**Kick-off: three-phase distribution panel board**

Contractors who fit out shops and small workshops need a wall-mounted panel board. It takes one four-wire supply with earth, switches it with a main breaker, and splits it into 20 protected single-phase circuits behind a lockable hinged door. We plan 1,200 a year.

**Supply.** 230/400 V, 60 Hz, 250 A, entering from above on cores of up to 120 mm² with M8 lugs. The fault level is 10 kA. Expect 180 A per phase for hours, and a neutral that may carry the full supply current. Between phases keep at least 5.5 mm through air and 6.3 mm over surfaces.

**Breakers, already chosen.** The main has three poles and measures 165 x 105 x 60 mm, with M8 terminals at 35 mm pitch in two rows 144 mm apart. The branches are single-pole, rated up to 32 A, 17.8 mm wide and 85 mm long, with feet for 35 mm rail to EN 60715.

**Size and site.** At most 780 mm high, 560 mm wide and 175 mm deep with the door shut, and at most 35 kg. It hangs on four M8 wall bolts at 570 x 380 mm in a dry indoor room.

**Use**
- IP20 with the door open.
- At least 150 mm from the supply terminals to the cable entry, and 60 mm in front of each branch breaker's outgoing terminal.
- Cable entries are cut on site; no swarf may fall inside.
- An electrician can change one branch breaker with the main off and its neighbours in place. The supply terminals stay live then and must be covered.
- The door opens at least 100 degrees. Pushed against its open stop with 100 N at the free edge, it takes no permanent set.

**Our shop.** We are sheet-metal switchgear builders. We won't buy press tools for large sheet pieces, and hand wiring is our bottleneck, so keep the wires we make ourselves to a handful.

**Design reasoning**

**Twenty circuits in 780 mm of height**

Twenty breakers at 18 mm pitch make a column 360 mm long. With the main above them and room for cables at both ends, that column needs about 880 mm of box, 100 mm too much. Two columns of ten, back to back, save 180 mm and bring the box to 700 mm. The main sits at the top, near the supply, and the copper runs down the middle.

Half the width then adds up from the centre line. The breakers' inner faces stand at 77.5 mm and their outer faces at 162.5. The rim's edge is at 231, which leaves 68.5 mm in front of the circuit terminals, and a 23 mm rim ends at 254. The box is 508 mm wide.

The depth comes from the main breaker. Back sheet 1.5, spacers 12, chassis pan 2, riser 27 and breaker 60 make 102.5 mm. The inner cover, or dead front, starts at 103.5 and lies 15 mm below the rim, so the box is 120 mm deep. The same 27 mm under the rails lets the branch noses stand 5 mm proud of the cover.

**Feeding both rows without wires**

A wire from the main to every breaker would mean 24,000 hand-made wires a year, each to be braced against a fault. I use three copper bars and ten cross straps instead. Each strap dips to one bar, bridges the other two by 16.5 mm, and enters a breaker at each end. The phases get 8, 6 and 6 circuits.

The bars are 20 x 5 mm: 250 A over 100 mm² is 2.5 A/mm², and 3.3 where an M5 hole leaves 75 mm². A 3 mm bar would run at 5.6 A/mm² there and give the screw fewer than four threads. The straps are 9 x 1.5 mm, so 32 A each way is 2.4 A/mm², rising to 4.3 in the short 5 mm pin inside the terminal.

A 10 kA fault peaks near 17 kA. At 35 mm centres that is 2e-7 x 17,000² / 0.035 = 1,650 N per metre, or about 170 N for each of three supports 102 mm apart. The supports and clamps are moulded in BMC, a glass-filled polyester, with 1 degree of draft on their outer walls and cored pockets. Ribs on the clamps enter slots between the bars and lengthen the surface path. Silicone pads, squeezed 0.6 mm, hold the bars down.

A clear polycarbonate shroud covers the bars, and its slotted skirts hold the strap ends at pitch while a row of breakers slides on. To change a breaker, the electrician slackens its terminals and pulls its catch, moves it 2.5 mm inward, lifts it 6.5 mm and slides it outward off the pin. Tilting it off would bend the strap.

The neutral may carry 250 A, so it is a tinned copper bar, 20 x 15 mm, with 165 mm² left at a terminal: 1.5 A/mm². The earth bar carries no load current and is brass. It has 23 ways, for twenty circuits and three bonds. Those bonds are the only wires we make.

**Supply terminals that stay live**

The three supply lugs lie in insulated bays. A polycarbonate saddle forms the floor and a matching shield the roof. Two GPO-3 laminate barriers part the phases; they are routed because a laser would char their edges into a conducting path. When the main breaks a fault, each pole blows through about 120 mm² of vents, and each bay lets the gas out through three openings of 25 x 6 mm. The shield lifts off alone, on two screws.

**A box that opens at its ends**

Back, sides and side rims are one folded channel in 1.5 mm DC01 steel, cut by laser and bent on the brake, so no press tool is needed. Using 2 mm for box, door and dead front would add nearly 6 kg and use up most of the 7 kg left under the mass limit. Both ends are separate blank plates, each on seven screws. The installer takes one off and cuts its entries on the bench, so the swarf stays outside. All three phase cores and the neutral must share one hole, or the steel between them heats up.

The pan is galvanised and left bare, so the steel brackets screwed to it are earthed. It is turret punched because its 22 M5 threads need drawn collars. The straps are small and number 12,000 a year, which justifies stamping tools. I buy the breakers, rails, end stops, latch, spacers and fasteners.

**The open door and its stop**

The door is a 19 mm deep pan on three hinges, and it stops at 110 degrees when its heel flange meets the hinge leaves. The arm of that stop is only 9.4 mm. A push of 100 N at 499.5 mm is 50 N m, which puts 1,770 N on each hinge. A stay acting 200 mm from the pins would carry only 250 N, but halfway along the door it would stand across the opening while the dead front is lifted out. I left it off and strengthened the hinge line instead: 3 mm S355 leaves, a square tube behind their tails, and a 2.5 mm S355 doubler in the door's heel.

It isn't enough. Where the flange presses it a leaf is 32 mm wide, and 1,770 N x 9.4 mm over 48 mm³ is 347 MPa against a yield of 355. That leaves nothing for a push at one corner, and the door's own flange is weaker still. So before release the door needs a stay at each end, clear of the dead front, to stop it past 100 degrees but before the flange reaches the leaves. Each must unhook, because the rim it stands on comes off with the end plate. Still to be worked out are where the stays are anchored, how they fold into the 19 mm between the rim and the door's sheet, and whether the end rim and the door can take a push at one corner, which falls mostly on one stay. The model doesn't have these stays yet.

**Order of assembly**

Weld the hinge parts, tube, keeper and wire bars to box and door, press in studs and nuts, and coat, keeping threads, pin bores and earth seats bare. Fit the neutral and earth bars in the box. On the bench, build the pan with risers, supports, main, bars, clamps and slack straps; add the shroud, saddle and barriers; slide on each loaded rail, then tighten the strap screws through the shroud. Lower the chassis into the box, connect the bonds to pan and box, and add the shield. The end plates follow, then the entry plate's bond, the dead front and the door.

**Check against the brief**

- Size: met. 707 mm of the allowed 780 high over the end screws, 508 of 560 wide, about 155 of 175 deep over the latch.
- Mass: about 28 kg by estimate, against 35; to be weighed.
- Wall bolts: met, with 9.5 mm holes at 570 x 380.
- Supply cores of 120 mm²: not shown yet. Each phase core has an M8 terminal and a 20 mm window in the saddle, but its lug must fit a terminal well 24 mm wide. I have to choose and specify that lug before release.
- Breakers: met. Both rows have 18 mm pitch on 35 mm rail, and the bars match the main's 35 mm.
- Phase spacing: met. The least is 8.5 mm in air, between straps pushed together in their slots, and 10.8 mm over the shroud between its slots; the brief asks for 5.5 and 6.3.
- 180 A for hours: to be tested. The box has no vents, so I plan for 80% of the main's rating, 200 A. About 110 W is lost at 250 A, hence 0.8² x 110 = 70 W, and I estimate a rise of 23 to 28 K. The board isn't meant to carry 250 A for hours.
- 10 kA: to be tested. The branches are rated for it, but only a short-circuit test proves the supports and the vented bays.
- Full neutral current: met, at 1.5 A/mm², less than half the 3.3 at the phase bars' holes.
- IP20, door open: met. The largest gap round the dead front is 5 mm, where its edge is lowered for the latch cam, and IP20 has to keep out a 12.5 mm ball.
- Wiring room: met. 189 mm at the supply, where 150 is the least, and 68.5 mm at the branch breakers' outgoing terminals, where it is 60.
- Entries without swarf: met, because the end plates come off.
- Changing a breaker: met, with the neighbours in place and the supply terminals under their shield.
- Hand-made wires: met, three.
- Door lock: met, by the key in the bought latch.
- Opening angle: met, 110 degrees, and still over 100 with the stays.
- 100 N on the open door: missed. I estimate that the door's flange starts to yield near an outer hinge at about 65 N, and the leaves reach yield at about 100 N even when they share the load equally. A leaf becomes fully plastic only near 150 N, so I expect a small set and no break. A first sample with the stays gets a push test, at the middle of the free edge and at both corners.

Two more weak spots remain. The flange will mark the leaves' powder where it stops, until the stays hold it off, and the door is earthed only through its hinge pins. It carries nothing electric, but the resistance from door to earth bar is still to be measured; if it is too high, the door needs a bond of its own.

design.py (build123d, millimetres) builds the pieces and their assembly, and ends with product, the parts list, where each made piece names the folder of its shop programs. Its other words: bodies: what moves as one, the first standing still; joins: how the copies of a body hold; joints: a tree, each at 0 in the pose drawn; stops: copies that meet at the end of a range; order: each copy with the way it comes from, and how far; show: about six seconds of the product at work; stands: false if it is held, hung or bolted down; mounted: what a wall, door or bench holds; along: threaded on before the wire is fixed; yearly: how many are made in a year; spec: the ratings, loads, sizes and flows of such a product; turn: leaves its place by turning; tools: tool points with their payload; harnesses: wires and cables with their ends, holds and runs, cut to length. Part 1 of 3:

FILE: design.py
"""Three-phase distribution panel board: 250 A main breaker, 20 single-pole ways.

 On the wall, +x is up and the hinges are on the left."""
import math

from build123d import *


# ---------------------------------------------------------------- Box
BOX_L, BOX_W, BOX_D = 700, 508, 120
SHEET, BEND_R = 1.5, 1.5  # box, door and dead front
FOLD = SHEET + BEND_R  # outside radius of their bends
SEAM, RELIEF = 0.5, 1.5  # gap between flanges that meet; width of a bend relief
SIDE_RIM, END_RIM = 23, 22
RIM_LIP = 9  # along the opening the side rims are turned down so far
RIM_NOTCH = 3  # at each corner of the opening
BODY_L = BOX_L - 2 * SHEET
OPENING_X, OPENING_Y = BOX_L / 2 - END_RIM, BOX_W / 2 - SIDE_RIM
RIM_SEAT_Y = OPENING_Y + FOLD + SEAM  # the hinge leaves' notches and the reliefs reach past the lip's bend
END_FLANGE, MITRE_GAP = 22, 1  # the body's flanges behind the end plates
END_SCREW_IN, END_HOLE = 12, 5.2
END_SCREWS = [(s * (BOX_W / 2 - END_SCREW_IN), z) for s in (-1, 1) for z in (35, 90)]
END_SCREWS += [(y, END_SCREW_IN) for y in (-205, 0, 205)]
LEDGE = 24  # the dead front lies on it
END_RELIEF = 0.8  # on the wall an end plate is the top, and lets no 1 mm wire through (IP4X)
LACING_D, LACING_R, LACING_SPAN, LACING_RISE, LACING_FOOT = 4, 6, 190, 14, 18  # wire for cable ties
LACING_PITCH = (300, 476)  # two in each side gutter
WALL_HOLE, WALL_PITCH = 9.5, (570, 380)  # for M8 wall bolts
KEEPER_L, KEEPER_H, KEEPER_T = 105, 8, SHEET
TACK_L, TACK_LEG, KEEPER_TACK_PITCH = 10, 4, 94
RIM_TUBE, RIM_TUBE_WALL, RIM_TUBE_R, RIM_TUBE_L = 18, 2, 3, BODY_L - 2 * (SHEET + SEAM)  # under the hinges
RIM_TUBE_CHAMFER = BEND_R  # its ends clear the bends of the end flanges, so that it lies on the wall
RIM_DRAIN, RIM_DRAIN_PITCH = 6, 400  # the tube drains after the phosphate bath

# ---------------------------------------------------------------- Dead front
FRONT_L, FRONT_W, FRONT_RECESS = 652, 458, 15  # its ends lie on the flat of the ledges, clear of their bends
FRONT_Z = BOX_D - FRONT_RECESS - SHEET  # its underside
FRONT_SCREW_X, FRONT_SCREW_Y, FRONT_HOLE = 315, 128, 8
GRIP_L, GRIP_H, GRIP_RETURN = 150, 19, 11
CAM_NOTCH, CAM_CLEAR = 76, 1.5  # the upturned edge is lowered just enough for the cam
WINDOW_PLAY = 1
MAIN_WINDOW, TEST_HOLE = (53, 26), 10
TRUSS_D, TRUSS_H, FRONT_SCREW_L = 13.5, 3.7, 10

# ---------------------------------------------------------------- Door and hinges
DOOR_D, DOOR_LIP, DOOR_GAP, DOOR_OPEN = 19, 11, 1.5, 110
DOOR_HEEL = 15.5  # the flange on the hinge side is shorter, to swing past the rim
DOOR_SEAM = 0.2  # gap at its corners as folded, which the weld fills
STIFFENER_L, STIFFENER_W, STIFFENER_H, STIFFENER_Y = 660, 25, 12, 214
STIFFENER_TACKS, STIFFENER_TACK_PITCH = 5, 155
DOUBLER_T, DOUBLER_LEG, DOUBLER_NOTCH = 2.5, 13.5, 38  # lines the door from the stiffener to its heel
HINGE_IN = 8.5  # from the door's face and side to the pin
HINGE_Y, HINGE_Z = BOX_W / 2 - HINGE_IN, BOX_D + DOOR_GAP + DOOR_D - HINGE_IN
HINGE_XS = (-275, 0, 275)
DOOR_SHUT = DOOR_OPEN + math.degrees(DOOR_GAP / (HINGE_Y + BOX_W / 2 - FOLD))  # the lip lands on the rim
LEAF_W, LEAF_T, LEAF_R = 32, 3, 3
LEAF_GAP, LEAF_CURL = 13, 280  # between the knuckles; their wrap in degrees
LEAF_THROAT, LEAF_THROAT_R = 6.2, 2  # from the pin to the knuckles' root; the radius there
LEAF_TAIL, LEAF_PLAY = 19, 0.2  # the leaf passes through a notch in the rim
LEAF_REACH = HINGE_Y - RIM_SEAT_Y + LEAF_T / 2
LUG_W, LUG_EAR, LUG_T, LUG_R = 11.6, 5.5, 2, 1.6  # its seat inside the door
LUG_CHIN = 5  # from the pin to the edge that passes the leaf's throat
PIN_D, PIN_BORE, PIN_L, PIN_HEAD_D, PIN_HEAD_L, PIN_CHAMFER, PIN_NOSE = 6, 6.2, 35.5, 7.5, 13, 0.5, 1.5
CLIP_GROOVE, CLIP_SLOT, CLIP_D, CLIP_T, CLIP_AT = 4, 0.8, 9, 0.7, 32.6  # DIN 6799

# ---------------------------------------------------------------- Latch, labels, keys
LATCH_Y, SPINDLE_X, LATCH_TURN = -199, 14, 65
LATCH_L, LATCH_W, LATCH_D, LATCH_PLAY = 59, 18, 17.5, 0.5
LATCH_SCREW_PITCH = 70
LATCH_STEP = (8, 1.5)  # its back cover stops short of the barrel's end: long, deep
BEZEL_L, BEZEL_W, BEZEL_H = 84, 26, 6.5  # on the door's face
SPINDLE_D, HUB_D, HUB_H = 12, 18, 9
HANDLE_L, HANDLE_W, HANDLE_T, HANDLE_TONGUE, HANDLE_LIFT = 48, 16, 8, 8, 30
BARREL_AT, BARREL_D, BARREL_L = 31, 12, 8  # the key barrel drops into the housing
CAM_DEPTH, CAM_T, CAM_SQUARE, CAM_SCREW_PITCH = 21.5, 3, 5, 13
CAM_OUTLINE = [(-10, -14), (52, -14), (52, -1), (11, -1), (11, 12), (-10, 12)]
CAM_R, CAM_PLAY = 4, 0.5  # its corners; under the keeper when the door is shut
CAM_LEAD, CAM_RAMP, CAM_ENTRY = 1, 15, 45  # lead-in on the corner that meets the keeper: depth, slope, direction
KEEPER_Z = BOX_D + DOOR_D - CAM_DEPTH + CAM_PLAY + KEEPER_H / 2
NOTCH_Z = BOX_D + DOOR_D - CAM_DEPTH - CAM_T - CAM_CLEAR
CAM_FLANGE_D, CAM_FLANGE_T = 17.5, 2.2
LATCH_STRAP_W, LATCH_STUD_X, LATCH_STUD_PITCH = 10, 6, 37
DIRECTORY, DIRECTORY_AT = (150, 100), (-30, 0)
RATING_LABEL, RATING_LABEL_AT = (46, 70), (323, -204)
LABEL_T, TAPE_T = 0.2, 0.1
KEY_BOW, KEY_L, KEY_BLADE, KEY_T = 16, 31, 6, 1.8
KEY_AT, KEY_SHIFT = (-78, -206), 6
TAPE_W, TAPE_X = 48, -87

# ---------------------------------------------------------------- Chassis
PLATE, PLATE_R = 2, 2
PAN_L, PAN_W, PAN_X, PAN_FLANGE = 520, 300, -30, 12
PAN_STUD_PITCH, PAN_HOLE = (490, 180), 8
COLLAR_D, COLLAR_H = 5 + PLATE, 1.6  # drawn round each M5
SPACER_D, SPACER_H = 14, 12
PAN_Z = SHEET + SPACER_H + PLATE  # its upper face
RISER_H, RISER_FOOT = 27, 24
RISER_Z = PAN_Z + RISER_H
RISER_SCREW_OUT = 14  # from a riser's web to the screws in its foot
RAIL_RISER_W, RAIL_RISER_WEB, RAIL_RISER_SCREW_PITCH = 35, 14.5, 18
MAIN_RISER_L, MAIN_RISER_W, MAIN_RISER_SCREW_PITCH = 150, 110, 130  # its earthed ends stand back under the breaker

# DIN rail, EN 60715 top hat 35 x 7.5, and the foot of what clips to it
RAIL_L, RAIL_W, RAIL_H, RAIL_TROUGH, RAIL_T, RAIL_R = 250, 35, 7.5, 27, 1, 0.8
RAIL_SLOT, RAIL_SLOT_PITCH = (15, 5.3), 25
RAIL_SCREW_PITCH = RAIL_L - RAIL_SLOT_PITCH
RAIL_Z = RISER_Z + RAIL_H  # front face of the lips
FOOT_RECESS, FOOT_SLOT, FOOT_DEPTH, FOOT_HOOK, FOOT_CATCH = 35.3, 1.2, 5.5, 2, 1.2
STOP_T, STOP_W, STOP_H, STOP_WEB, STOP_SCREW_PITCH, STOP_SCREW_L = 9.5, 45, 14, 2.5, 15, 22

# ---------------------------------------------------------------- Branch breakers, DIN 43880
WAYS, POLE, POLE_W = 10, 18, 17.8
ROW_X, ROW_Y = -146, 120
POLE_XS = [ROW_X + POLE * ((WAYS - 1) / 2 - k) for k in range(WAYS)]
BRANCH_L, SHOULDER_H = 85, 44
NOSE_W, NOSE_H = 45, 60
TOGGLE_Y, TOGGLE_Z, TOGGLE_LEAN = 8, 55, 35
TOGGLE_W, TOGGLE_T, TOGGLE_L, TOGGLE_TAB = 16.6, 4.5, 14.5, 8
DRUM_R, DRUM_W, CHEEK_W, CHEEK_T, CHEEK_PLAY = 9.5, 12, 0.6, 3, 0.15

# Their terminals: the screw stands on the contact and draws the cage up under the conductor
MOUTH_W, MOUTH_H, MOUTH_DEPTH, CONTACT_Z, CONTACT_T, CONTACT_L = 9, 10, 15, 20, 1.5, 18
MOUTH_FUNNEL = 1.5
CAGE_L, CAGE_WALL, CAGE_ROOF, CAGE_PLAY = 9, 1.2, 3, 0.2
CLAMP_SCREW_Y, CLAMP_SCREW_L, CLAMP_SCREW_HEAD, DRIVER_HOLE = 35, 14, (7.5, 3.5), 6.5

# Their rail catch. With it pulled and the cages slack, a breaker goes 2.5 inward, lifts 6.5 level, and slides out off its pin
CATCH_W, CATCH_TAB, CATCH_STROKE, CATCH_WING, CATCH_PLAY = 10, 5, 4, 1.5, 0.1
CATCH_POST, CATCH_POST_Y = 4, 34

# ---------------------------------------------------------------- Main breaker, 250 A frame
MAIN_X = 87
MAIN_L, MAIN_W, MAIN_H, MAIN_SEAM_Z = 165, 105, 60, 38
PHASE_PITCH, TERMINAL_PITCH, TERMINAL_Z, TERMINAL = 35, 144, 24, (21, 24, 10)  # M8 terminals
PHASES, PHASE_YS = 3, (PHASE_PITCH, 0, -PHASE_PITCH)
MAIN_FIXING, MAIN_SCREW_SEAT = (126, PHASE_PITCH), 40
ESCUTCHEON_H, ESCUTCHEON_CROWN = 5, 1.5
LEVER_GROOVE = 2  # across the handle's tip
LEVER_X, LEVER_Z, LEVER_L, LEVER_W, LEVER_T, LEVER_DRUM_R, LEVER_LEAN = 2.5, 32, 50, 13, 10, 27, 13
BUTTON_AT, BUTTON_D, BUTTON_H, BUTTON_STROKE = (-20, -43), 7, 6, 2
MAIN_END = MAIN_X + MAIN_L / 2  # its supply face

# The supply lugs stay live when the main is off. Saddle, barriers and shield give each an insulated bay of its own
SHIELD_L, SHIELD_T, SHIELD_R, SHIELD_PLAY = 67, 2, 2, 0.5
SHIELD_X, SHIELD_W, SHIELD_H = MAIN_END + SHIELD_PLAY, MAIN_W + 2 * SHIELD_PLAY + SHIELD_T, RISER_H + MAIN_H - 1
SHIELD_FOOT, SHIELD_FINGER, SHIELD_CHEEK, SHIELD_SCREW_PITCH = 24, (21, 23), (12, 52), 136

# The saddle and the shield's flap close the bays round three cores of up to 120 mm2, behind their lugs
CORE_WINDOW = 20
CORE_H = RISER_H + TERMINAL_Z + CORE_WINDOW / 2  # of their axes above the pan
SADDLE_L, SADDLE_H = SHIELD_PLAY + SHIELD_L, CORE_H + CORE_WINDOW / 2 + SHIELD_T
SADDLE_WING, SADDLE_SLIT, SADDLE_SCREW_IN, SADDLE_SCREW_ROOM = 56, 3, 17, 12

# Each bay has three vents in its end, one of them in line with the breaker's arc vents; no finger passes them
VENT, FLAP_VENT_H, SADDLE_VENT_HS = (25, 6), 77, (34, 44)

# The barriers reach from the saddle's floor to the shield's roof
BARRIER_T, BARRIER_GRIP, BARRIER_Z, BARRIER_PLAY = 2, 6, 8, 0.2  # the breaker's groove: deep, above its base, wider
BARRIER_TONGUE, BARRIER_R = 6, 1.2  # past the saddle, and high; corners, as the router leaves them

# ---------------------------------------------------------------- Busbars
BAR_W, BAR_T, BAR_R, BAR_EDGE = 20, 5, 7.5, 0.5  # EN 13601 flat bar
BAR_NOSE, BAR_CRANK, BAR_TAIL = 10, 26, 274  # each from the terminal hole
STRAP_W, STRAP_T, STRAP_R, STRAP_FOOT, STRAP_PAD = 9, 1.5, 2.5, 18, 12
STRAP_RISE, STRAP_RAMP, STRAP_IN, STRAP_LEAD = 16.5, 60, 12, 1
COMB_PIN_W, COMB_PIN_L, STRAP_TAPER = 5, 13.5, 12  # each end is a standard comb pin, 5 x 1.5 x 13.5
STRAP_REACH = ROW_Y - BRANCH_L / 2 + STRAP_IN
BAR_Z = RAIL_Z + CONTACT_Z - STRAP_T - STRAP_RISE  # upper face of the bars
BAR_X = MAIN_X - TERMINAL_PITCH / 2
BAR_DROP = RISER_Z + TERMINAL_Z + BAR_T - BAR_Z
SUPPORT_L, SUPPORT_T, SUPPORT_PITCH, SUPPORT_SCREW_PITCH = 140, 14, 102, 124
SUPPORT_WALL, SUPPORT_R, POCKETS, POCKET_PITCH = 4, 3, 4, 28
GROOVE_PLAY, GROOVE_DEPTH, GROOVE_RELIEF, RIB_W, RIB_H = 0.6, 5.6, 2, 4, 5
PAD, PAD_T, PAD_SQUEEZE, PAD_PLAY = (8, 18), 3, 0.6, 0.8  # the clamp seats on the support, and its pads press the bars
SUPPORT_H = BAR_Z - BAR_T + GROOVE_DEPTH - PAN_Z
CLAMP_XS = (ROW_X - SUPPORT_PITCH, ROW_X + SUPPORT_PITCH)
CLAMP_H, POST_D, POST_H, POST_PITCH = 10, 12, 18, 80
SHROUD_L, SHROUD_W, SHROUD_T, SHROUD_X = 262, 146, 2, -130
SKIRT_H, SKIRT_R, SKIRT_SLOT, SKIRT_LEAD = 19, 2, (7.2, 9), 3  # a slot for each strap: wide, deep
TORQUE_HOLE = 8  # over each strap's screw
CLAMP_Z = PAN_Z + SUPPORT_H
SHROUD_Z = CLAMP_Z + CLAMP_H + POST_H
DRAFT, PIN_DRAFT = 1, 0.5  # on moulded walls; on core pins
CORED_HOLE = 5.8  # for M5

# ---------------------------------------------------------------- Neutral and earth
LINK_H, WAY_PITCH, WAY_D, WAY_Z, WAY_SCREW_Z = 15, 9, 5.5, 6, 20
LINK_HOLE, LINK_CHAMFER = 7, 0.3
LINK_END, LINK_LUG = 12, 24  # metal past the last hole; from a fixing hole to the M8 for the lug
LINK_LUG_X, LINK_Y = 155, 200  # both lugs point at the supply's gland: each core reaches its own in one bend of radius 100
NEUTRAL_W, NEUTRAL_WAYS, NEUTRAL_FIXING = 20, 20, 202
EARTH_W, EARTH_WAYS, EARTH_FIXING = 15, 23, 230
NEUTRAL_AT = (LINK_LUG_X - LINK_LUG - NEUTRAL_FIXING / 2, -LINK_Y)
EARTH_AT = (LINK_LUG_X - LINK_LUG - EARTH_FIXING / 2, LINK_Y)
INSULATOR_D, INSULATOR_H, INSULATOR_WALL, GUSSET_T, GUSSET_SPAN = 18, 20, 4, 3, 27
INSULATOR_FOOT, INSULATOR_SCREW_PITCH = (56, 28), 40
PAN_BOND_AT, BOX_BOND_AT, ENTRY_BOND_AT, RING_T = (106, 100), (-175, 182), (223, 64), 1.2  # the entry plate's: y, z
BOND_TIE_X, BOND_TIE_OFF = 230, 5.5  # where its lead is tied beside a lacing bar

# ---------------------------------------------------------------- Standard fasteners
THREAD_PITCH = {3: 0.5, 4: 0.7, 5: 0.8, 6: 1, 8: 1.25}  # metric coarse
CLEARANCE = {3: 3.4, 4: 4.5, 5: 5.5, 6: 6.6, 8: 9}
PAN_HEAD = {3: (5.6, 2.4), 4: (8, 3.1), 5: (9.5, 3.7)}  # across, high
HEXAGON = {4: (7, 3.2, 2.8), 5: (8, 4.7, 3.5), 6: (10, 5.2, 4), 8: (13, 6.8, 5.3)}  # flats, nut, bolt head
WASHER = {5: (5.3, 10, 1), 6: (6.4, 12, 1.6)}  # ISO 7089: bore, outside, thick
CONICAL = {5: (5.3, 11, 1.2), 6: (6.4, 14, 1.5), 8: (8.4, 18, 2)}  # DIN 6796, pressed flat
SERRATED = {4: (4.3, 8, 0.5), 6: (6.4, 11, 0.7)}  # DIN 6798 A, pressed flat
INSERT = {4: (6, 11, 9.5), 6: (10, 12, 10.5)}  # closed, moulded in: outside, long, thread
CLINCH = {4: (5.4, 7.9, 2), 5: (6.4, 8.7, 2), 6: (8.7, 11, 4)}  # shank, body, high

ON = (Align.CENTER, Align.CENTER, Align.MIN)
UNDER = (Align.CENTER, Align.CENTER, Align.MAX)
CUT = Mode.SUBTRACT
SIDES = (-1, 1)


def folded(plane, corners, thick=SHEET, radius=BEND_R):
    """Section of a bent strip whose middle runs through the corners; radius is the inside one."""
    path = [Vector(corner) for corner in corners]
    ways = [(b - a).normalized() for a, b in zip(path, path[1:])]
    left, right, rounds = [], [], []
    for point, a, b in zip(path, [ways[0], *ways], [*ways, ways[-1]]):
        mitre = Vector(0, 0, 1).cross(a + b) * (thick / 2 / (1 + a.dot(b)))
        left.append(point + mitre)
        right.append(point - mitre)
        if turn := a.cross(b).Z:
            rounds += [(left[-1], radius + thick * (turn < 0)), (right[-1], radius + thick * (turn > 0))]
    with BuildSketch(plane) as section:
        Polygon(*right, *left[::-1], align=None)
        for corner, size in rounds:
            fillet(section.vertices().sort_by_distance(corner)[0], size)
    return section.sketch


def both_sides(half):
    """The corners of a symmetric section, from those of its right half."""
    return [(-u, v) for u, v in half[::-1]] + half


def grid(pitch, centre=(0, 0)):
    """The four corners of a rectangular hole pattern."""
    return [(centre[0] + i * pitch[0] / 2, centre[1] + j * pitch[1] / 2) for i in SIDES for j in SIDES]


def polar(radius, angle):
    return Vector(radius, 0).rotate(Axis.Z, angle)


def cored(d, length):
    """Radii at the root and the tip of a core pin, and its length; d is the diameter at the tip."""
    return d / 2 + length * math.tan(math.radians(PIN_DRAFT)), d / 2, length


def way_xs(ways):
    return [WAY_PITCH * (k - (ways - 1) / 2) for k in range(ways)]


# Hole patterns
PAN_STUDS = grid(PAN_STUD_PITCH, (PAN_X, 0))
EARTH_STUDS = [(EARTH_AT[0] + s * EARTH_FIXING / 2, EARTH_AT[1]) for s in SIDES]
INSULATORS = [(NEUTRAL_AT[0] + s * NEUTRAL_FIXING / 2, NEUTRAL_AT[1]) for s in SIDES]
INSULATOR_STUDS = grid((NEUTRAL_FIXING, INSULATOR_SCREW_PITCH), NEUTRAL_AT)
FRONT_SCREWS = grid((2 * FRONT_SCREW_X, 2 * FRONT_SCREW_Y))
RAIL_SCREWS = grid((RAIL_SCREW_PITCH, 2 * ROW_Y), (ROW_X, 0))
RAIL_RISER_FEET = (RAIL_SCREW_PITCH - 2 * (RAIL_RISER_WEB + RISER_SCREW_OUT), RAIL_RISER_SCREW_PITCH)
MAIN_RISER_FEET = (MAIN_RISER_SCREW_PITCH, MAIN_RISER_W + 2 * RISER_SCREW_OUT)
RISER_SCREWS = [p for s in SIDES for p in grid(RAIL_RISER_FEET, (ROW_X, s * ROW_Y))] + grid(MAIN_RISER_FEET, (MAIN_X, 0))
CLAMP_SCREWS = grid((2 * SUPPORT_PITCH, SUPPORT_SCREW_PITCH), (ROW_X, 0))
SUPPORT_SCREWS = [(ROW_X, s * SUPPORT_SCREW_PITCH / 2) for s in SIDES]
SHROUD_SCREWS = grid((2 * SUPPORT_PITCH, POST_PITCH), (ROW_X, 0))
SHIELD_SCREWS = [(SHIELD_X + SHIELD_L / 2, s * SHIELD_SCREW_PITCH / 2) for s in SIDES]
SADDLE_SCREWS = [(MAIN_END + SADDLE_L - SADDLE_SCREW_IN, s * SHIELD_SCREW_PITCH / 2) for s in SIDES]
STOP_SCREWS = [(0, s * STOP_SCREW_PITCH / 2) for s in SIDES]
POST_TOPS = [(0, s * POST_PITCH / 2, CLAMP_H + POST_H) for s in SIDES]
STRAP_SCREWS = [(x, PHASE_YS[k % 3]) for k, x in enumerate(POLE_XS)]
CAM_SCREWS = [polar(s * CAM_SCREW_PITCH / 2, LATCH_TURN) for s in SIDES]
LATCH_STUDS = [(LATCH_STUD_X, s * LATCH_STUD_PITCH / 2) for s in SIDES]

# The point of the cam that passes under the keeper first
CAM_TIP = Vector(CAM_OUTLINE[2]) + Vector(-CAM_R, -CAM_R, CAM_T - CAM_LEAD) + polar(CAM_R, CAM_ENTRY)

# The leaf's arm slopes so that the edge of the door's flange meets it when the door is fully open
FLANGE_EDGE = Vector(HINGE_IN - SHEET, HINGE_IN - DOOR_HEEL).rotate(Axis.Z, -DOOR_OPEN)
LEAF_SLOPE = math.degrees(math.atan(FLANGE_EDGE.Y / FLANGE_EDGE.X) + math.asin(PIN_BORE / 2 / FLANGE_EDGE.length))


# ================================================================ Box
def make_box_body():
    """Back, sides and side rims with their lips in one channel. Origin: middle of the back's outside."""
    mid = SHEET / 2
    channel = both_sides([(BOX_W / 2 - mid, mid), (BOX_W / 2 - mid, BOX_D - mid), (OPENING_Y, BOX_D - mid)])
    lip = [(RIM_SEAT_Y, BOX_D - mid), (OPENING_Y + mid, BOX_D - mid), (OPENING_Y + mid, BOX_D - RIM_LIP)]
    end_x, corner, flange_top = BODY_L / 2 - mid, FOLD + MITRE_GAP, BOX_D - RIM_LIP - MITRE_GAP
    with BuildPart() as body:
        extrude(folded(Plane.YZ, channel), BODY_L / 2, both=True)
        with GridLocations(BODY_L, 0, 2, 1):  # only the rims run on to the end plates
            Box(2 * FOLD, BOX_W, flange_top + RELIEF, align=ON, mode=CUT)
        extrude(folded(Plane.XZ, both_sides([(end_x, mid), (end_x, END_FLANGE)])), BOX_W / 2 - corner, both=True)
        for s in SIDES:
            wall = both_sides([(end_x, s * (BOX_W / 2 - mid)), (end_x, s * (BOX_W / 2 - END_FLANGE))])
            extrude(folded(Plane.XY.offset(corner), wall), flange_top - corner, dir=(0, 0, 1))
        with BuildSketch(*[Plane.YZ.offset(s * BODY_L / 2) for s in SIDES]):  # mitres
            for s in SIDES:
                with Locations((s * BOX_W / 2, 0)):
                    Rectangle(4 * END_FLANGE, MITRE_GAP, rotation=-s * 45)
        extrude(amount=FOLD, both=True, mode=CUT)
        with BuildSketch(Plane.YZ):
            with Locations(END_SCREWS):
                Circle(CLINCH[4][0] / 2)
        extrude(amount=BOX_L / 2, both=True, mode=CUT)
        with Locations((0, 0, BOX_D)):
            Box(2 * OPENING_X, 2 * RIM_SEAT_Y, SHEET, align=UNDER, mode=CUT)
        for s in SIDES:
            extrude(folded(Plane.YZ, [(s * y, z) for y, z in lip]), OPENING_X - RIM_NOTCH, both=True)
        with BuildSketch(Plane.XY.offset(BOX_D)):
            with Locations([(x, RIM_SEAT_Y) for x in HINGE_XS]):
                Rectangle(LEAF_W + LEAF_PLAY, SIDE_RIM, align=(Align.CENTER, Align.MAX))
            with Locations((0, -RIM_SEAT_Y)):
                Rectangle(KEEPER_L + 2 * RELIEF, SIDE_RIM, align=(Align.CENTER, Align.MIN))
        extrude(amount=-RIM_LIP, mode=CUT)
        with Locations((0, -OPENING_Y, BOX_D)):  # behind the keeper the rim stays flat, and the cam passes under it
            Box(KEEPER_L, RIM_SEAT_Y - OPENING_Y, SHEET, align=(Align.CENTER, Align.MAX, Align.MAX))
        with Locations(grid(WALL_PITCH)):
            Hole(WALL_HOLE / 2)
        with Locations(*PAN_STUDS, *EARTH_STUDS, BOX_BOND_AT):
            Hole(6 / 2)
        with Locations(INSULATOR_STUDS):
            Hole(5 / 2)
    return body.part


def lacing_bar_line():
    low, foot = LACING_D / 2, LACING_SPAN / 2 + LACING_RISE
    return both_sides([(LACING_SPAN / 2, low + LACING_RISE), (foot, low), (foot + LACING_FOOT, low)])


def make_lacing_bar():
    """Wire bridge to which the circuits' wires are tied. Origin: on the box's back, between the feet."""
    line = lacing_bar_line()
    with BuildPart() as bar:
        with BuildLine(Plane.XZ):
            FilletPolyline(*line, radius=LACING_R)
        with BuildSketch(Plane.YZ.offset(line[0][0])):
            with Locations((0, line[0][1])):
                Circle(LACING_D / 2)
        sweep()
    return bar.part


def make_tack_weld():
    """The bead of a tack in a corner along x, which opens toward -y and +z."""
    with BuildPart() as tack:
        with BuildSketch(Plane.XZ) as half:
            Rectangle(TACK_L, TACK_LEG, align=(Align.CENTER, Align.MIN))
            fillet(half.vertices().group_by(Axis.Y)[-1], TACK_LEG - 0.5)
        revolve(axis=Axis.X, revolution_arc=90)
    return tack.part


def make_rim_stiffener():
    """Square tube behind the tails of the hinge leaves; it takes their twist to the wall and end flanges. Origin: its middle."""
    with BuildPart() as stiffener:
        with BuildSketch(Plane.YZ):
            RectangleRounded(RIM_TUBE, RIM_TUBE, RIM_TUBE_R)
            offset(amount=-RIM_TUBE_WALL, mode=CUT)
        extrude(amount=RIM_TUBE_L / 2, both=True)
        with BuildSketch() as plan:
            Rectangle(RIM_TUBE_L, RIM_TUBE)
            chamfer(plan.vertices().group_by(Axis.Y)[-1], RIM_TUBE_CHAMFER)
        extrude(amount=RIM_TUBE, both=True, mode=Mode.INTERSECT)
        with GridLocations(RIM_DRAIN_PITCH, 0, 2, 1):
            Cylinder(RIM_DRAIN / 2, RIM_TUBE, align=UNDER, mode=CUT)
    return stiffener.part


def make_end_plate():
    """Removable end, with its rim and ledge. Origin: outer face, middle of the lower edge; the box is toward -x."""
    mid = SHEET / 2
    step = [(-mid, 0), (-mid, BOX_D - mid), (mid - END_RIM, BOX_D - mid), (mid - END_RIM, FRONT_Z - mid),
            (-END_RIM - LEDGE, FRONT_Z - mid)]
    with BuildPart() as plate:
        with BuildSketch(Plane.YZ):
            RectangleRounded(BOX_W, BOX_D, FOLD, align=(Align.CENTER, Align.MIN))
            with Locations((0, BOX_D)):
                Rectangle(2 * (OPENING_Y - SEAM + END_RELIEF), 2 * (FOLD + mid), mode=CUT)
        extrude(amount=-SHEET)
        extrude(folded(Plane.XZ, step), OPENING_Y - SEAM, both=True)
        with BuildSketch(Plane.YZ):
            with Locations(END_SCREWS):
                Circle(END_HOLE / 2)
        extrude(amount=-SHEET, mode=CUT)
        with Locations([(FRONT_SCREW_X - BOX_L / 2, s * FRONT_SCREW_Y) for s in SIDES]):
            Hole(CLINCH[6][0] / 2)
    return plate.part


def make_entry_plate():
    """Blank gland plate at the supply end, with an earth stud. The installer unscrews it and cuts the entries that are needed."""
    plain = make_end_plate()
    with BuildPart() as plate:
        add(plain)
        with BuildSketch(Plane.YZ):
            with Locations(ENTRY_BOND_AT):
                Circle(6 / 2)
        extrude(amount=-SHEET, mode=CUT)
    return plate.part


def make_latch_keeper():
    """Strip on the edge of the rim; the cam passes under it."""
    with BuildPart() as keeper:
        with BuildSketch():
            RectangleRounded(KEEPER_L, KEEPER_H, KEEPER_T)
        extrude(amount=KEEPER_T)
    return keeper.part


def make_dead_front():
    """Inner cover with upturned long edges and a lifting grip. Origin: middle of the underside."""
    mid, top = SHEET / 2, BOX_D - FRONT_Z
    edge_x, edge_y = FRONT_L / 2 - mid, FRONT_W / 2 - mid
    grip = [(0, mid), (edge_x, mid), (edge_x, GRIP_H - mid), (FRONT_L / 2 - GRIP_RETURN, GRIP_H - mid)]
    with BuildPart() as front:
        extrude(folded(Plane.YZ, both_sides([(edge_y, mid), (edge_y, top)])), FRONT_L / 2, both=True)
        with Locations((FRONT_L / 2, 0)):
            Box(2 * (FOLD + mid), GRIP_L + 2 * RELIEF, top, align=ON, mode=CUT)
        extrude(folded(Plane.XZ, grip), GRIP_L / 2, both=True)
        with BuildSketch(Plane.XZ.offset(edge_y)):
            with Locations((0, NOTCH_Z - FRONT_Z)):
                RectangleRounded(CAM_NOTCH, top, mid, align=(Align.CENTER, Align.MIN))
        extrude(amount=SHEET, both=True, mode=CUT)
        with BuildSketch():
            with Locations([(ROW_X, s * ROW_Y) for s in SIDES]):
                RectangleRounded(WAYS * POLE + 2 * WINDOW_PLAY, NOSE_W + 2 * WINDOW_PLAY, mid)
            with Locations((MAIN_X, 0)):
                RectangleRounded(*MAIN_WINDOW, mid)
                with Locations(BUTTON_AT):
                    Circle(TEST_HOLE / 2)
            with Locations(FRONT_SCREWS):
                Circle(FRONT_HOLE / 2)
        extrude(amount=top, mode=CUT)
    return front.part


# ================================================================ Door
def make_door(welded=True):
    """Shallow pan with a return lip on the free edge; its corner seams are welded and ground. Origin: middle of the outer face."""
    mid = SHEET / 2
    edge_x, edge_y = BOX_L / 2 - mid, BOX_W / 2 - mid
    across = [(DOOR_LIP - BOX_W / 2, mid - DOOR_D), (-edge_y, mid - DOOR_D), (-edge_y, -mid), (edge_y, -mid),
              (edge_y, -DOOR_HEEL)]
    with BuildPart() as door:
        extrude(folded(Plane.YZ, across), BOX_L / 2 - SHEET - (0 if welded else DOOR_SEAM), both=True)
        with GridLocations(BOX_L, 0, 2, 1):  # corner reliefs
            Box(2 * FOLD, BOX_W, FOLD, align=UNDER, mode=CUT)
        extrude(folded(Plane.XZ, both_sides([(edge_x, -mid), (edge_x, -DOOR_D)])), BOX_W / 2 - FOLD, both=True)
        with Locations([(s * edge_x, 0, -FOLD) for s in SIDES]):  # the end flanges close the corners
            Box(SHEET, BOX_W, DOOR_D - FOLD, align=UNDER)
        with BuildSketch(Plane.YZ):  # and are cut back to the heel
            Polygon((HINGE_Y, -DOOR_D), (BOX_W / 2, -DOOR_D), (BOX_W / 2, -DOOR_HEEL), align=None)
        extrude(amount=BOX_L / 2, both=True, mode=CUT)
        with BuildSketch():
            with Locations((0, LATCH_Y)):
                RectangleRounded(LATCH_L + LATCH_PLAY, LATCH_W + LATCH_PLAY, 1)
                with GridLocations(LATCH_SCREW_PITCH, 0, 2, 1):
                    Circle(CLEARANCE[4] / 2)
                with Locations(LATCH_STUDS):
                    Circle(4 / 2)
        extrude(amount=-SHEET, mode=CUT)
    return door.part


def make_door_stiffener():
    """Channel that stands on its legs inside the door. Origin: middle of its outer face."""
    leg = (STIFFENER_W - SHEET) / 2
    with BuildPart() as stiffener:
        extrude(folded(Plane.YZ, both_sides([(leg, SHEET / 2), (leg, STIFFENER_H)])), STIFFENER_L / 2, both=True)
    return stiffener.part


def make_door_doubler():
    """Spreads the load of the hinges along the door, and backs its flange on both sides of each. Origin: on the door, over the pins."""
    start, end, mid = STIFFENER_Y + STIFFENER_W / 2 - HINGE_Y, HINGE_IN - SHEET - 2 * DOUBLER_T, DOUBLER_T / 2
    leg = [(-LUG_EAR, -mid), (HINGE_IN - SHEET - mid, -mid), (HINGE_IN - SHEET - mid, -DOUBLER_LEG)]
    with BuildPart() as doubler:
        with BuildSketch() as outline:
            with Locations((0, end)):
                Rectangle(BOX_L - 2 * FOLD, end - start, align=(Align.CENTER, Align.MAX))
            fillet(outline.vertices(), mid)
            Rectangle(STIFFENER_L, 2 * LUG_EAR, mode=CUT)
        extrude(amount=-DOUBLER_T)
        extrude(folded(Plane.YZ, leg, DOUBLER_T, DOUBLER_T), STIFFENER_L / 2, both=True)
        with BuildSketch():  # notches round the knuckles
            with Locations([(x, -LUG_EAR) for x in HINGE_XS]):
                RectangleRounded(DOUBLER_NOTCH, DOUBLER_NOTCH, mid, align=(Align.CENTER, Align.MIN))
        extrude(amount=-DOUBLER_LEG, mode=CUT)
    return doubler.part


def leaf_line():
    """Tail, knee and start of the curl of a hinge leaf, about the pin."""
    start = polar((PIN_BORE + LEAF_T) / 2, 90 + LEAF_SLOPE)
    knee = start.Y - (LEAF_REACH + start.X) * math.tan(math.radians(LEAF_SLOPE))
    return [(-LEAF_REACH, BOX_D - LEAF_TAIL - HINGE_Z), (-LEAF_REACH, knee), (start.X, start.Y)]


def make_hinge_leaf():
    """Rises through the rim and reaches over the door's flange with two curled knuckles. Origin: on the pin."""
    outer, start = PIN_BORE / 2 + LEAF_T, 90 + LEAF_SLOPE
    with BuildPart() as leaf:
        with BuildSketch(Plane.YZ):
            Circle(outer)
            Circle(PIN_BORE / 2, mode=CUT)
            Polygon((0, 0), polar(2 * outer, start), polar(2 * outer, start - LEAF_CURL), align=None, mode=CUT)
        extrude(amount=LEAF_W / 2, both=True)
        Box(LEAF_GAP, LEAF_W, LEAF_W, mode=CUT)  # room for the lug
        extrude(folded(Plane.YZ, leaf_line(), LEAF_T, LEAF_R), LEAF_W / 2, both=True)
        with BuildSketch(Plane.XY.rotated((LEAF_SLOPE, 0, 0))):
            RectangleRounded(LEAF_GAP, 2 * LEAF_THROAT, LEAF_THROAT_R)
        extrude(amount=2 * outer, mode=CUT)
    return leaf.part


def make_hinge_lug(bored=True):
    """Fork between the knuckles; its back is welded to door and doubler, its ears to the flange. Origin: on the pin."""
    seat, ear = HINGE_IN - SHEET, (LUG_W - LUG_T) / 2
    with BuildPart() as lug:
        fork = both_sides([(ear, seat - LUG_T / 2), (ear, -LUG_CHIN)])
        extrude(folded(Plane.XZ.offset(-seat), fork, LUG_T, LUG_R), seat + LUG_EAR)
        fillet(lug.edges().filter_by(Axis.X).group_by(Axis.Z)[0].group_by(Axis.Y)[0], LUG_CHIN)
        with Locations((0, seat, seat)):  # the notch clears the door's bend
            Box(LUG_W, 2 * BEND_R, LUG_T + LUG_R, align=UNDER, mode=CUT)
        if bored:
            Cylinder(PIN_BORE / 2, LUG_W, rotation=(0, 90, 0), mode=CUT)
    return lug.part


def make_hinge_pin():
    """Headed pin with a groove for the clip. Origin: under the head; the shank points to +z."""
    with BuildPart() as pin:
        Cylinder(PIN_HEAD_D / 2, PIN_HEAD_L, align=UNDER)
        Cylinder(PIN_D / 2, PIN_L, align=ON)
        chamfer(pin.edges().group_by(Axis.Z)[0], PIN_NOSE)
        chamfer(pin.edges().group_by(Axis.Z)[-1], PIN_CHAMFER)
        with BuildSketch(Plane.XY.offset(CLIP_AT)):
            Circle(PIN_D)
            Circle(CLIP_GROOVE / 2, mode=CUT)
        extrude(amount=CLIP_SLOT, mode=CUT)
    return pin.part


def make_label(size):
    with BuildPart() as label:
        with BuildSketch():
            RectangleRounded(*size, 1)
        extrude(amount=LABEL_T)
    return label.part


def make_directory_label():
    return make_label(DIRECTORY)


def make_rating_label():
    return make_label(RATING_LABEL)


# ================================================================ Latch
def stop_sector(radius, start, end):
    """A sector about the spindle, 2 mm up inside the bezel: the stop lug, or the room that it turns in."""
    with BuildSketch(Plane.XY.offset(2)) as sector:
        Circle(radius)
        Polygon((0, 0), *[polar(2 * radius, a) for a in (start, (start + end) / 2, end)], align=None, mode=Mode.INTERSECT)
    return sector.sketch


def make_latch_housing():
    """Bought swing-handle latch, fixed part. Origin: on the spindle, in the door's outer face."""
    with BuildPart() as housing:
        with BuildSketch():
            with Locations((-SPINDLE_X, 0)):
                RectangleRounded(BEZEL_L, BEZEL_W, 6)
        extrude(amount=BEZEL_H)
        fillet(housing.edges().group_by(Axis.Z)[-1], 2)
        with BuildSketch():
            with Locations((-SPINDLE_X, 0)):
                RectangleRounded(LATCH_L, LATCH_W, 2)
        extrude(amount=-LATCH_D)
        fillet(housing.edges().group_by(Axis.Z)[0], 1.5)
        with Locations((-SPINDLE_X - LATCH_L / 2, 0, -LATCH_D)):
            Box(2 * LATCH_STEP[0], LATCH_W, LATCH_STEP[1], align=ON, mode=CUT)
        Hole(SPINDLE_D / 2 + 0.05)
        extrude(stop_sector(9.2, -LATCH_TURN - 20, 20), 2.2, mode=CUT)
        with BuildSketch(Plane.XY.offset(BEZEL_H)):
            with Locations((-BARREL_AT - 1, 0)):
                SlotOverall(BARREL_D + 4, BARREL_D + 0.6)
        extrude(amount=-BARREL_L - 1, mode=CUT)
        with Locations([(s * LATCH_SCREW_PITCH / 2 - SPINDLE_X, 0) for s in SIDES]):
            Cylinder(4 / 2, BEZEL_H - 1, align=ON, mode=CUT)
    return housing.part


def make_latch_spindle():
    """Its spindle, as locked: forked hub outside, flange and square for the cam inside."""
    with BuildPart() as spindle:
        with BuildSketch(Plane.XZ):
            Polygon((0, -CAM_DEPTH), (CAM_FLANGE_D / 2, -CAM_DEPTH), (CAM_FLANGE_D / 2, CAM_FLANGE_T - CAM_DEPTH),
                    (SPINDLE_D / 2 + 1, CAM_FLANGE_T - CAM_DEPTH), (SPINDLE_D / 2 + 1, -LATCH_D), (SPINDLE_D / 2, -LATCH_D),
                    (SPINDLE_D / 2, BEZEL_H), (HUB_D / 2, BEZEL_H), (HUB_D / 2, BEZEL_H + HUB_H), (0, BEZEL_H + HUB_H),
                    align=None)
        revolve(axis=Axis.Z)
        fillet(spindle.edges().group_by(Axis.Z)[-1], 1.5)
        extrude(stop_sector(9, -20, 20), 2)
        with Locations((0, 0, BEZEL_H)):
            Box(HUB_D, HANDLE_TONGUE + 0.2, HUB_H, align=ON, mode=CUT)
        with Locations(Location((0, 0, BEZEL_H + HANDLE_T / 2), (90, 0, 0))):
            Hole(3.1 / 2)
        with Locations(Location((0, 0, -CAM_DEPTH), (0, 0, -90))):
            Box(CAM_SQUARE - 0.1, CAM_SQUARE - 0.1, CAM_T + 1.5, align=UNDER)
            with Locations(CAM_SCREWS):
                Cylinder(3 / 2, CAM_DEPTH - LATCH_D - 0.3, align=ON, mode=CUT)
    return spindle.part


def make_latch_handle():
    """Its handle with the key barrel, folded down. Origin: on the cross pin."""
    half = HANDLE_T / 2
    heel = polar(half, HANDLE_LIFT - 90) + polar(half, HANDLE_LIFT)  # meets the hub's floor when lifted
    with BuildPart() as handle:
        with BuildSketch():
            with Locations((-HANDLE_L, 0)):
                RectangleRounded(HANDLE_L - HUB_D / 2 - 3, HANDLE_W, 4, align=(Align.MIN, Align.CENTER))
        extrude(amount=half, both=True)
        fillet(handle.edges().group_by(Axis.Z)[-1], 1.5)
        with BuildSketch(Plane.XZ):
            Circle(half)
            Rectangle(HUB_D, HANDLE_T, align=(Align.MAX, Align.CENTER))
            Polygon((0, 0), polar(half, HANDLE_LIFT - 90), heel, polar(half, 45), align=None)
        extrude(amount=HANDLE_TONGUE / 2, both=True)
        Cylinder(3 / 2, HUB_D - 1, rotation=(90, 0, 0))
        with Locations((-BARREL_AT, 0, half + 0.5)):
            Cylinder(BARREL_D / 2, HANDLE_T + BARREL_L + 0.5, align=UNDER)
            Box(KEY_BLADE + 0.2, KEY_T + 0.2, HANDLE_T + BARREL_L - 1, align=UNDER, mode=CUT)
    return handle.part


def make_latch_cam():
    """Offset tongue with a lead-in that draws the door shut. Origin: on the spindle; the arm points to +x."""
    with BuildPart() as cam:
        with BuildSketch() as outline:
            Polygon(*CAM_OUTLINE, align=None)
            fillet(outline.vertices(), CAM_R)
            Rectangle(CAM_SQUARE + 0.1, CAM_SQUARE + 0.1, mode=CUT)
            with Locations(CAM_SCREWS):
                Circle(CLEARANCE[3] / 2, mode=CUT)
        extrude(amount=CAM_T)
        split(bisect_by=Plane(Pos(CAM_TIP) * Rot(0, 0, CAM_ENTRY) * Rot(0, CAM_RAMP, 0)), keep=Keep.BOTTOM)
    return cam.part


def latch_strap_line():
    leg, mid = (LATCH_W + LATCH_PLAY + SHEET) / 2, SHEET / 2
    return both_sides([(leg, LATCH_D - mid), (leg, mid), ((LATCH_STUD_PITCH + LATCH_STRAP_W) / 2, mid)])


def make_latch_strap():
    """Saddle over the back of the latch. Origin: between the feet."""
    with BuildPart() as strap:
        extrude(folded(Plane.YZ, latch_strap_line()), LATCH_STRAP_W / 2, both=True)
        ends = strap.edges().filter_by(Axis.Z).group_by(Axis.Y)
        fillet(ends[0] + ends[-1], 3)
        with BuildSketch():  # the feet reach sideways to the studs
            with Locations([(x / 2, y) for x, y in LATCH_STUDS]):
                RectangleRounded(LATCH_STRAP_W + LATCH_STUD_X, LATCH_STRAP_W, 3)
        extrude(amount=SHEET)
        with Locations(LATCH_STUDS):
            Hole(CLEARANCE[4] / 2)
    return strap.part


def make_key():
    """Origin: middle of the bow; the blade points to +y."""
    with BuildPart() as key:
        with BuildSketch() as outline:
            Rectangle(KEY_BLADE, KEY_L, align=(Align.CENTER, Align.MIN))
            chamfer(outline.vertices().group_by(Axis.Y)[-1], 2)
            Rectangle(KEY_BLADE + 3, KEY_L / 2, align=(Align.CENTER, Align.MIN))
            Circle(KEY_BOW / 2)
            with Locations((0, -1)):
                Circle(KEY_BLADE / 2, mode=CUT)
            with Locations([(KEY_BLADE / 2, KEY_L - 4 * k) for k in (1, 2, 3)]):
                Rectangle(2, 2, rotation=45, mode=CUT)
        extrude(amount=KEY_T)
    return key.part


def make_key_tape():
    """Clear tape that steps over both keys. Origin: on the door, level with the upper key's bow."""
    first, second = -KEY_BOW / 2 - KEY_SHIFT, -KEY_BOW / 2
    steps = [(first - 6, 0), (first - 1.5, 0), (first - 0.5, 1), (second - 1.5, 1), (second - 0.5, 2), (KEY_L + 0.5, 2),
             (KEY_L + 2, 0), (KEY_L + 6, 0)]
    line = [(y, keys * KEY_T + TAPE_T / 2) for y, keys in steps]
    with BuildPart() as tape:
        extrude(folded(Plane.YZ, line, TAPE_T, 0.5), TAPE_W / 2, both=True)
    return tape.part


# ================================================================ Chassis
PAN_TAPPED = RISER_SCREWS + CLAMP_SCREWS + SUPPORT_SCREWS + SHIELD_SCREWS + SADDLE_SCREWS  # M5


def make_mounting_pan():
    """Origin: upper face, over the middle of the box."""
    edge = (PAN_W - PLATE) / 2
    with BuildPart() as pan:
        section = folded(Plane.YZ.offset(PAN_X), both_sides([(edge, -PLATE / 2), (edge, -PAN_FLANGE)]), PLATE, PLATE_R)
        extrude(section, PAN_L / 2, both=True)
        with Locations(PAN_STUDS):
            Hole(PAN_HOLE / 2)
        with Locations(PAN_TAPPED):
            Cylinder(COLLAR_D / 2, PLATE + COLLAR_H, align=UNDER)
            Hole(5 / 2)
        with Locations(PAN_BOND_AT):
            Hole(6 / 2)
    return pan.part


def rail_riser_line():
    low, high = PLATE / 2, RISER_H - PLATE / 2
    return [(-RAIL_RISER_WEB - RISER_FOOT, low), (-RAIL_RISER_WEB, low), (-RAIL_RISER_WEB, high), (RAIL_SLOT_PITCH / 2, high)]


def make_rail_riser():
    """Z bracket under the end of a rail. Origin: on the pan, under the rail's screw."""
    with BuildPart() as riser:
        extrude(folded(Plane.XZ, rail_riser_line(), PLATE, PLATE_R), RAIL_RISER_W / 2, both=True)
        Hole(CLINCH[5][0] / 2)
        with Locations([(-RAIL_RISER_WEB - RISER_SCREW_OUT, s * RAIL_RISER_SCREW_PITCH / 2) for s in SIDES]):
            Hole(CLEARANCE[5] / 2)
    return riser.part


def main_riser_line():
    web = MAIN_RISER_W / 2
    return both_sides([(web, RISER_H - PLATE / 2), (web, PLATE / 2), (web + RISER_FOOT, PLATE / 2)])


def make_main_riser():
    """Hat bracket that brings the main breaker up to the dead front. Origin: on the pan."""
    with BuildPart() as riser:
        extrude(folded(Plane.YZ, main_riser_line(), PLATE, PLATE_R), MAIN_RISER_L / 2, both=True)
        with Locations(grid(MAIN_FIXING)):
            Hole(CLINCH[4][0] / 2)
        with Locations(grid(MAIN_RISER_FEET)):
            Hole(CLEARANCE[5] / 2)
    return riser.part


def din_rail_line():
    web, high = (RAIL_TROUGH - RAIL_T) / 2, RAIL_H - RAIL_T / 2
    return both_sides([(web, RAIL_T / 2), (web, high), (RAIL_W / 2, high)])


def make_din_rail():
    """EN 60715 top hat rail. Origin: middle of its back."""
    with BuildPart() as rail:
        extrude(folded(Plane.YZ, din_rail_line(), RAIL_T, RAIL_R), RAIL_L / 2, both=True)
        with BuildSketch():
            with GridLocations(RAIL_SLOT_PITCH, 0, RAIL_L // RAIL_SLOT_PITCH, 1):
                SlotOverall(*RAIL_SLOT)
        extrude(amount=RAIL_T, mode=CUT)
    return rail.part


def make_end_stop():
    """Bought end bracket (DIN foot); its two screws bear on the trough and draw its hooks up under the lips."""
    recess, hook = FOOT_RECESS / 2, RAIL_W / 2 - FOOT_HOOK
    half = [(recess, 0), (recess, -FOOT_SLOT), (hook, -FOOT_SLOT), (hook, 1 - FOOT_DEPTH), (STOP_W / 2, 1 - FOOT_DEPTH),
            (STOP_W / 2, STOP_H - 2), (STOP_W / 2 - 2, STOP_H)]
    with BuildPart() as stop:
        with BuildSketch(Plane.YZ):
            Polygon(*both_sides(half), align=None)
        extrude(amount=STOP_T / 2, taper=DRAFT)
        with BuildSketch(Plane.YZ.offset(STOP_T / 2)):  # cored beside and between the screws
            with Locations([(s * (STOP_W / 2 - 7), STOP_H / 2) for s in SIDES]):
                RectangleRounded(8, STOP_H - 2 * STOP_WEB, 1.5)
            with Locations((0, STOP_H / 2)):
                RectangleRounded(7, STOP_H - 2 * STOP_WEB, 1.5)
        extrude(amount=(STOP_WEB - STOP_T) / 2, taper=DRAFT, mode=CUT)
        fillet(stop.edges(Select.LAST).group_by(Axis.X)[0], 0.8)
        mirror(about=Plane.YZ)
        with Locations(STOP_SCREWS):
            Hole(3 / 2)
    return stop.part

# ================================================================ Busbars
def make_bar_support():
    """Cored block with a groove for each bar, and slots between them that lengthen the creepage. Origin: on the pan."""
    floor, lean = SUPPORT_H - GROOVE_DEPTH, GROOVE_DEPTH * math.tan(math.radians(2 * DRAFT))
    seat = SUPPORT_T / 2 - GROOVE_RELIEF
    with BuildPart() as support:
        with BuildSketch():
            RectangleRounded(SUPPORT_T, SUPPORT_L, SUPPORT_R)
        extrude(amount=SUPPORT_H, taper=DRAFT)
        for width, count in ((BAR_W + GROOVE_PLAY, PHASES), (RIB_W + GROOVE_PLAY, PHASES + 1)):
            with BuildSketch(Plane.YZ) as grooves:
                with GridLocations(PHASE_PITCH, 0, count, 1):
                    Polygon(*both_sides([(width / 2, floor), (width / 2 + lean, SUPPORT_H)]), align=None)
                fillet(grooves.vertices().group_by(Axis.Y)[0], BAR_EDGE)
            extrude(amount=SUPPORT_T, both=True, mode=CUT)
        with BuildSketch(*[Plane.XZ.offset(y) for y in PHASE_YS]):  # room for the tips of the straps' screws
            for s in SIDES:
                Polygon((s * seat, floor), (s * SUPPORT_T / 2, floor), (s * SUPPORT_T / 2, floor - GROOVE_RELIEF), align=None)
        extrude(amount=STRAP_W / 2, both=True, mode=CUT)
        with BuildSketch():
            with GridLocations(0, POCKET_PITCH, 1, POCKETS):
                RectangleRounded(SUPPORT_T - 2 * SUPPORT_WALL, POCKET_PITCH - SUPPORT_WALL, 2)
        extrude(amount=floor - SUPPORT_WALL, taper=DRAFT, mode=CUT)
        fillet(support.edges(Select.LAST).group_by(Axis.Z)[-1], 1)
        with GridLocations(0, SUPPORT_SCREW_PITCH, 1, 2):
            Cone(*cored(CORED_HOLE, SUPPORT_H), align=ON, mode=CUT)
    return support.part


def make_bar_clamp():
    """Holds the bars in an end support, with ribs in its slots, and carries the shroud on two posts. Origin: on the support."""
    insert = make_insert(4, tapped=False)
    with BuildPart() as clamp:
        with BuildSketch():
            RectangleRounded(SUPPORT_T, SUPPORT_L, SUPPORT_R)
        extrude(amount=CLAMP_H, taper=DRAFT)
        with BuildSketch():
            with GridLocations(0, PHASE_PITCH, 1, PHASES + 1):
                RectangleRounded(SUPPORT_T - 1, RIB_W, 1)
        extrude(amount=-RIB_H, taper=2 * DRAFT)
        with BuildSketch():  # seats for the pads, with room to bulge
            with GridLocations(0, PHASE_PITCH, 1, PHASES):
                RectangleRounded(PAD[0] + PAD_PLAY, PAD[1] + PAD_PLAY, 1)
        extrude(amount=BAR_Z + PAD_T - PAD_SQUEEZE - CLAMP_Z, taper=2 * DRAFT, mode=CUT)
        with BuildSketch(Plane.XY.offset(CLAMP_H)):
            RectangleRounded(SUPPORT_T - 2 * SUPPORT_WALL, POST_PITCH - POST_D - SUPPORT_WALL, 2)
        extrude(amount=-CLAMP_H / 2, taper=2 * DRAFT, mode=CUT)
        fillet(clamp.edges(Select.LAST).group_by(Axis.Z)[0], 1)
        with BuildSketch(Plane.XY.offset(CLAMP_H)):
            with GridLocations(0, POST_PITCH, 1, 2):
                Circle(POST_D / 2)
        extrude(amount=POST_H, taper=DRAFT)
        with Locations(POST_TOPS):  # the inserts are moulded in
            add(insert, mode=CUT)
        with GridLocations(0, SUPPORT_SCREW_PITCH, 1, 2):
            Cone(*cored(CORED_HOLE, CLAMP_H), align=ON, mode=CUT)
    return clamp.part


def make_bar_pad():
    with BuildPart() as pad:
        with BuildSketch():
            RectangleRounded(*PAD, 1)
        extrude(amount=PAD_T)
    return pad.part


def phase_bar_line():
    high, low = BAR_T / 2, BAR_T / 2 - BAR_DROP
    return [(-BAR_TAIL, low), (-BAR_CRANK - BAR_DROP, low), (-BAR_CRANK, high), (BAR_NOSE, high)]


def bar_holes(phase):
    return [(x - BAR_X, 0) for x in POLE_XS[phase::3]]


def make_phase_bar(phase):
    """Cranked bar, tapped M5 for every third strap. Origin: on the main's terminal."""
    line = phase_bar_line()
    with BuildPart() as bar:
        with BuildLine(Plane.XZ):
            FilletPolyline(*line, radius=BAR_R + BAR_T / 2)
        with BuildSketch(Plane.YZ.offset(-BAR_TAIL)):
            with Locations((0, line[0][1])):
                RectangleRounded(BAR_W, BAR_T, BAR_EDGE)
        sweep()
        Hole(CLEARANCE[8] / 2)
        with Locations(bar_holes(phase)):
            Hole(5 / 2)
    return bar.part


def make_phase_bar_l1():
    return make_phase_bar(0)


def make_phase_bar_l2():
    return make_phase_bar(1)


def make_phase_bar_l3():
    return make_phase_bar(2)


def strap_line(bar_y):
    low, high = STRAP_T / 2, STRAP_RISE + STRAP_T / 2
    run = STRAP_RISE / math.tan(math.radians(STRAP_RAMP))
    dip = both_sides([(STRAP_FOOT / 2, low), (STRAP_FOOT / 2 + run, high)])
    return [(-STRAP_REACH - bar_y, high), *dip, (STRAP_REACH - bar_y, high)]


def strap_tip():
    """One side of a strap's end, as half width and distance from the tip: lead-in, pin and taper."""
    pin = COMB_PIN_W / 2
    return [(pin - STRAP_LEAD, 0), (pin, STRAP_LEAD), (pin, COMB_PIN_L), (STRAP_W / 2, COMB_PIN_L + STRAP_TAPER)]
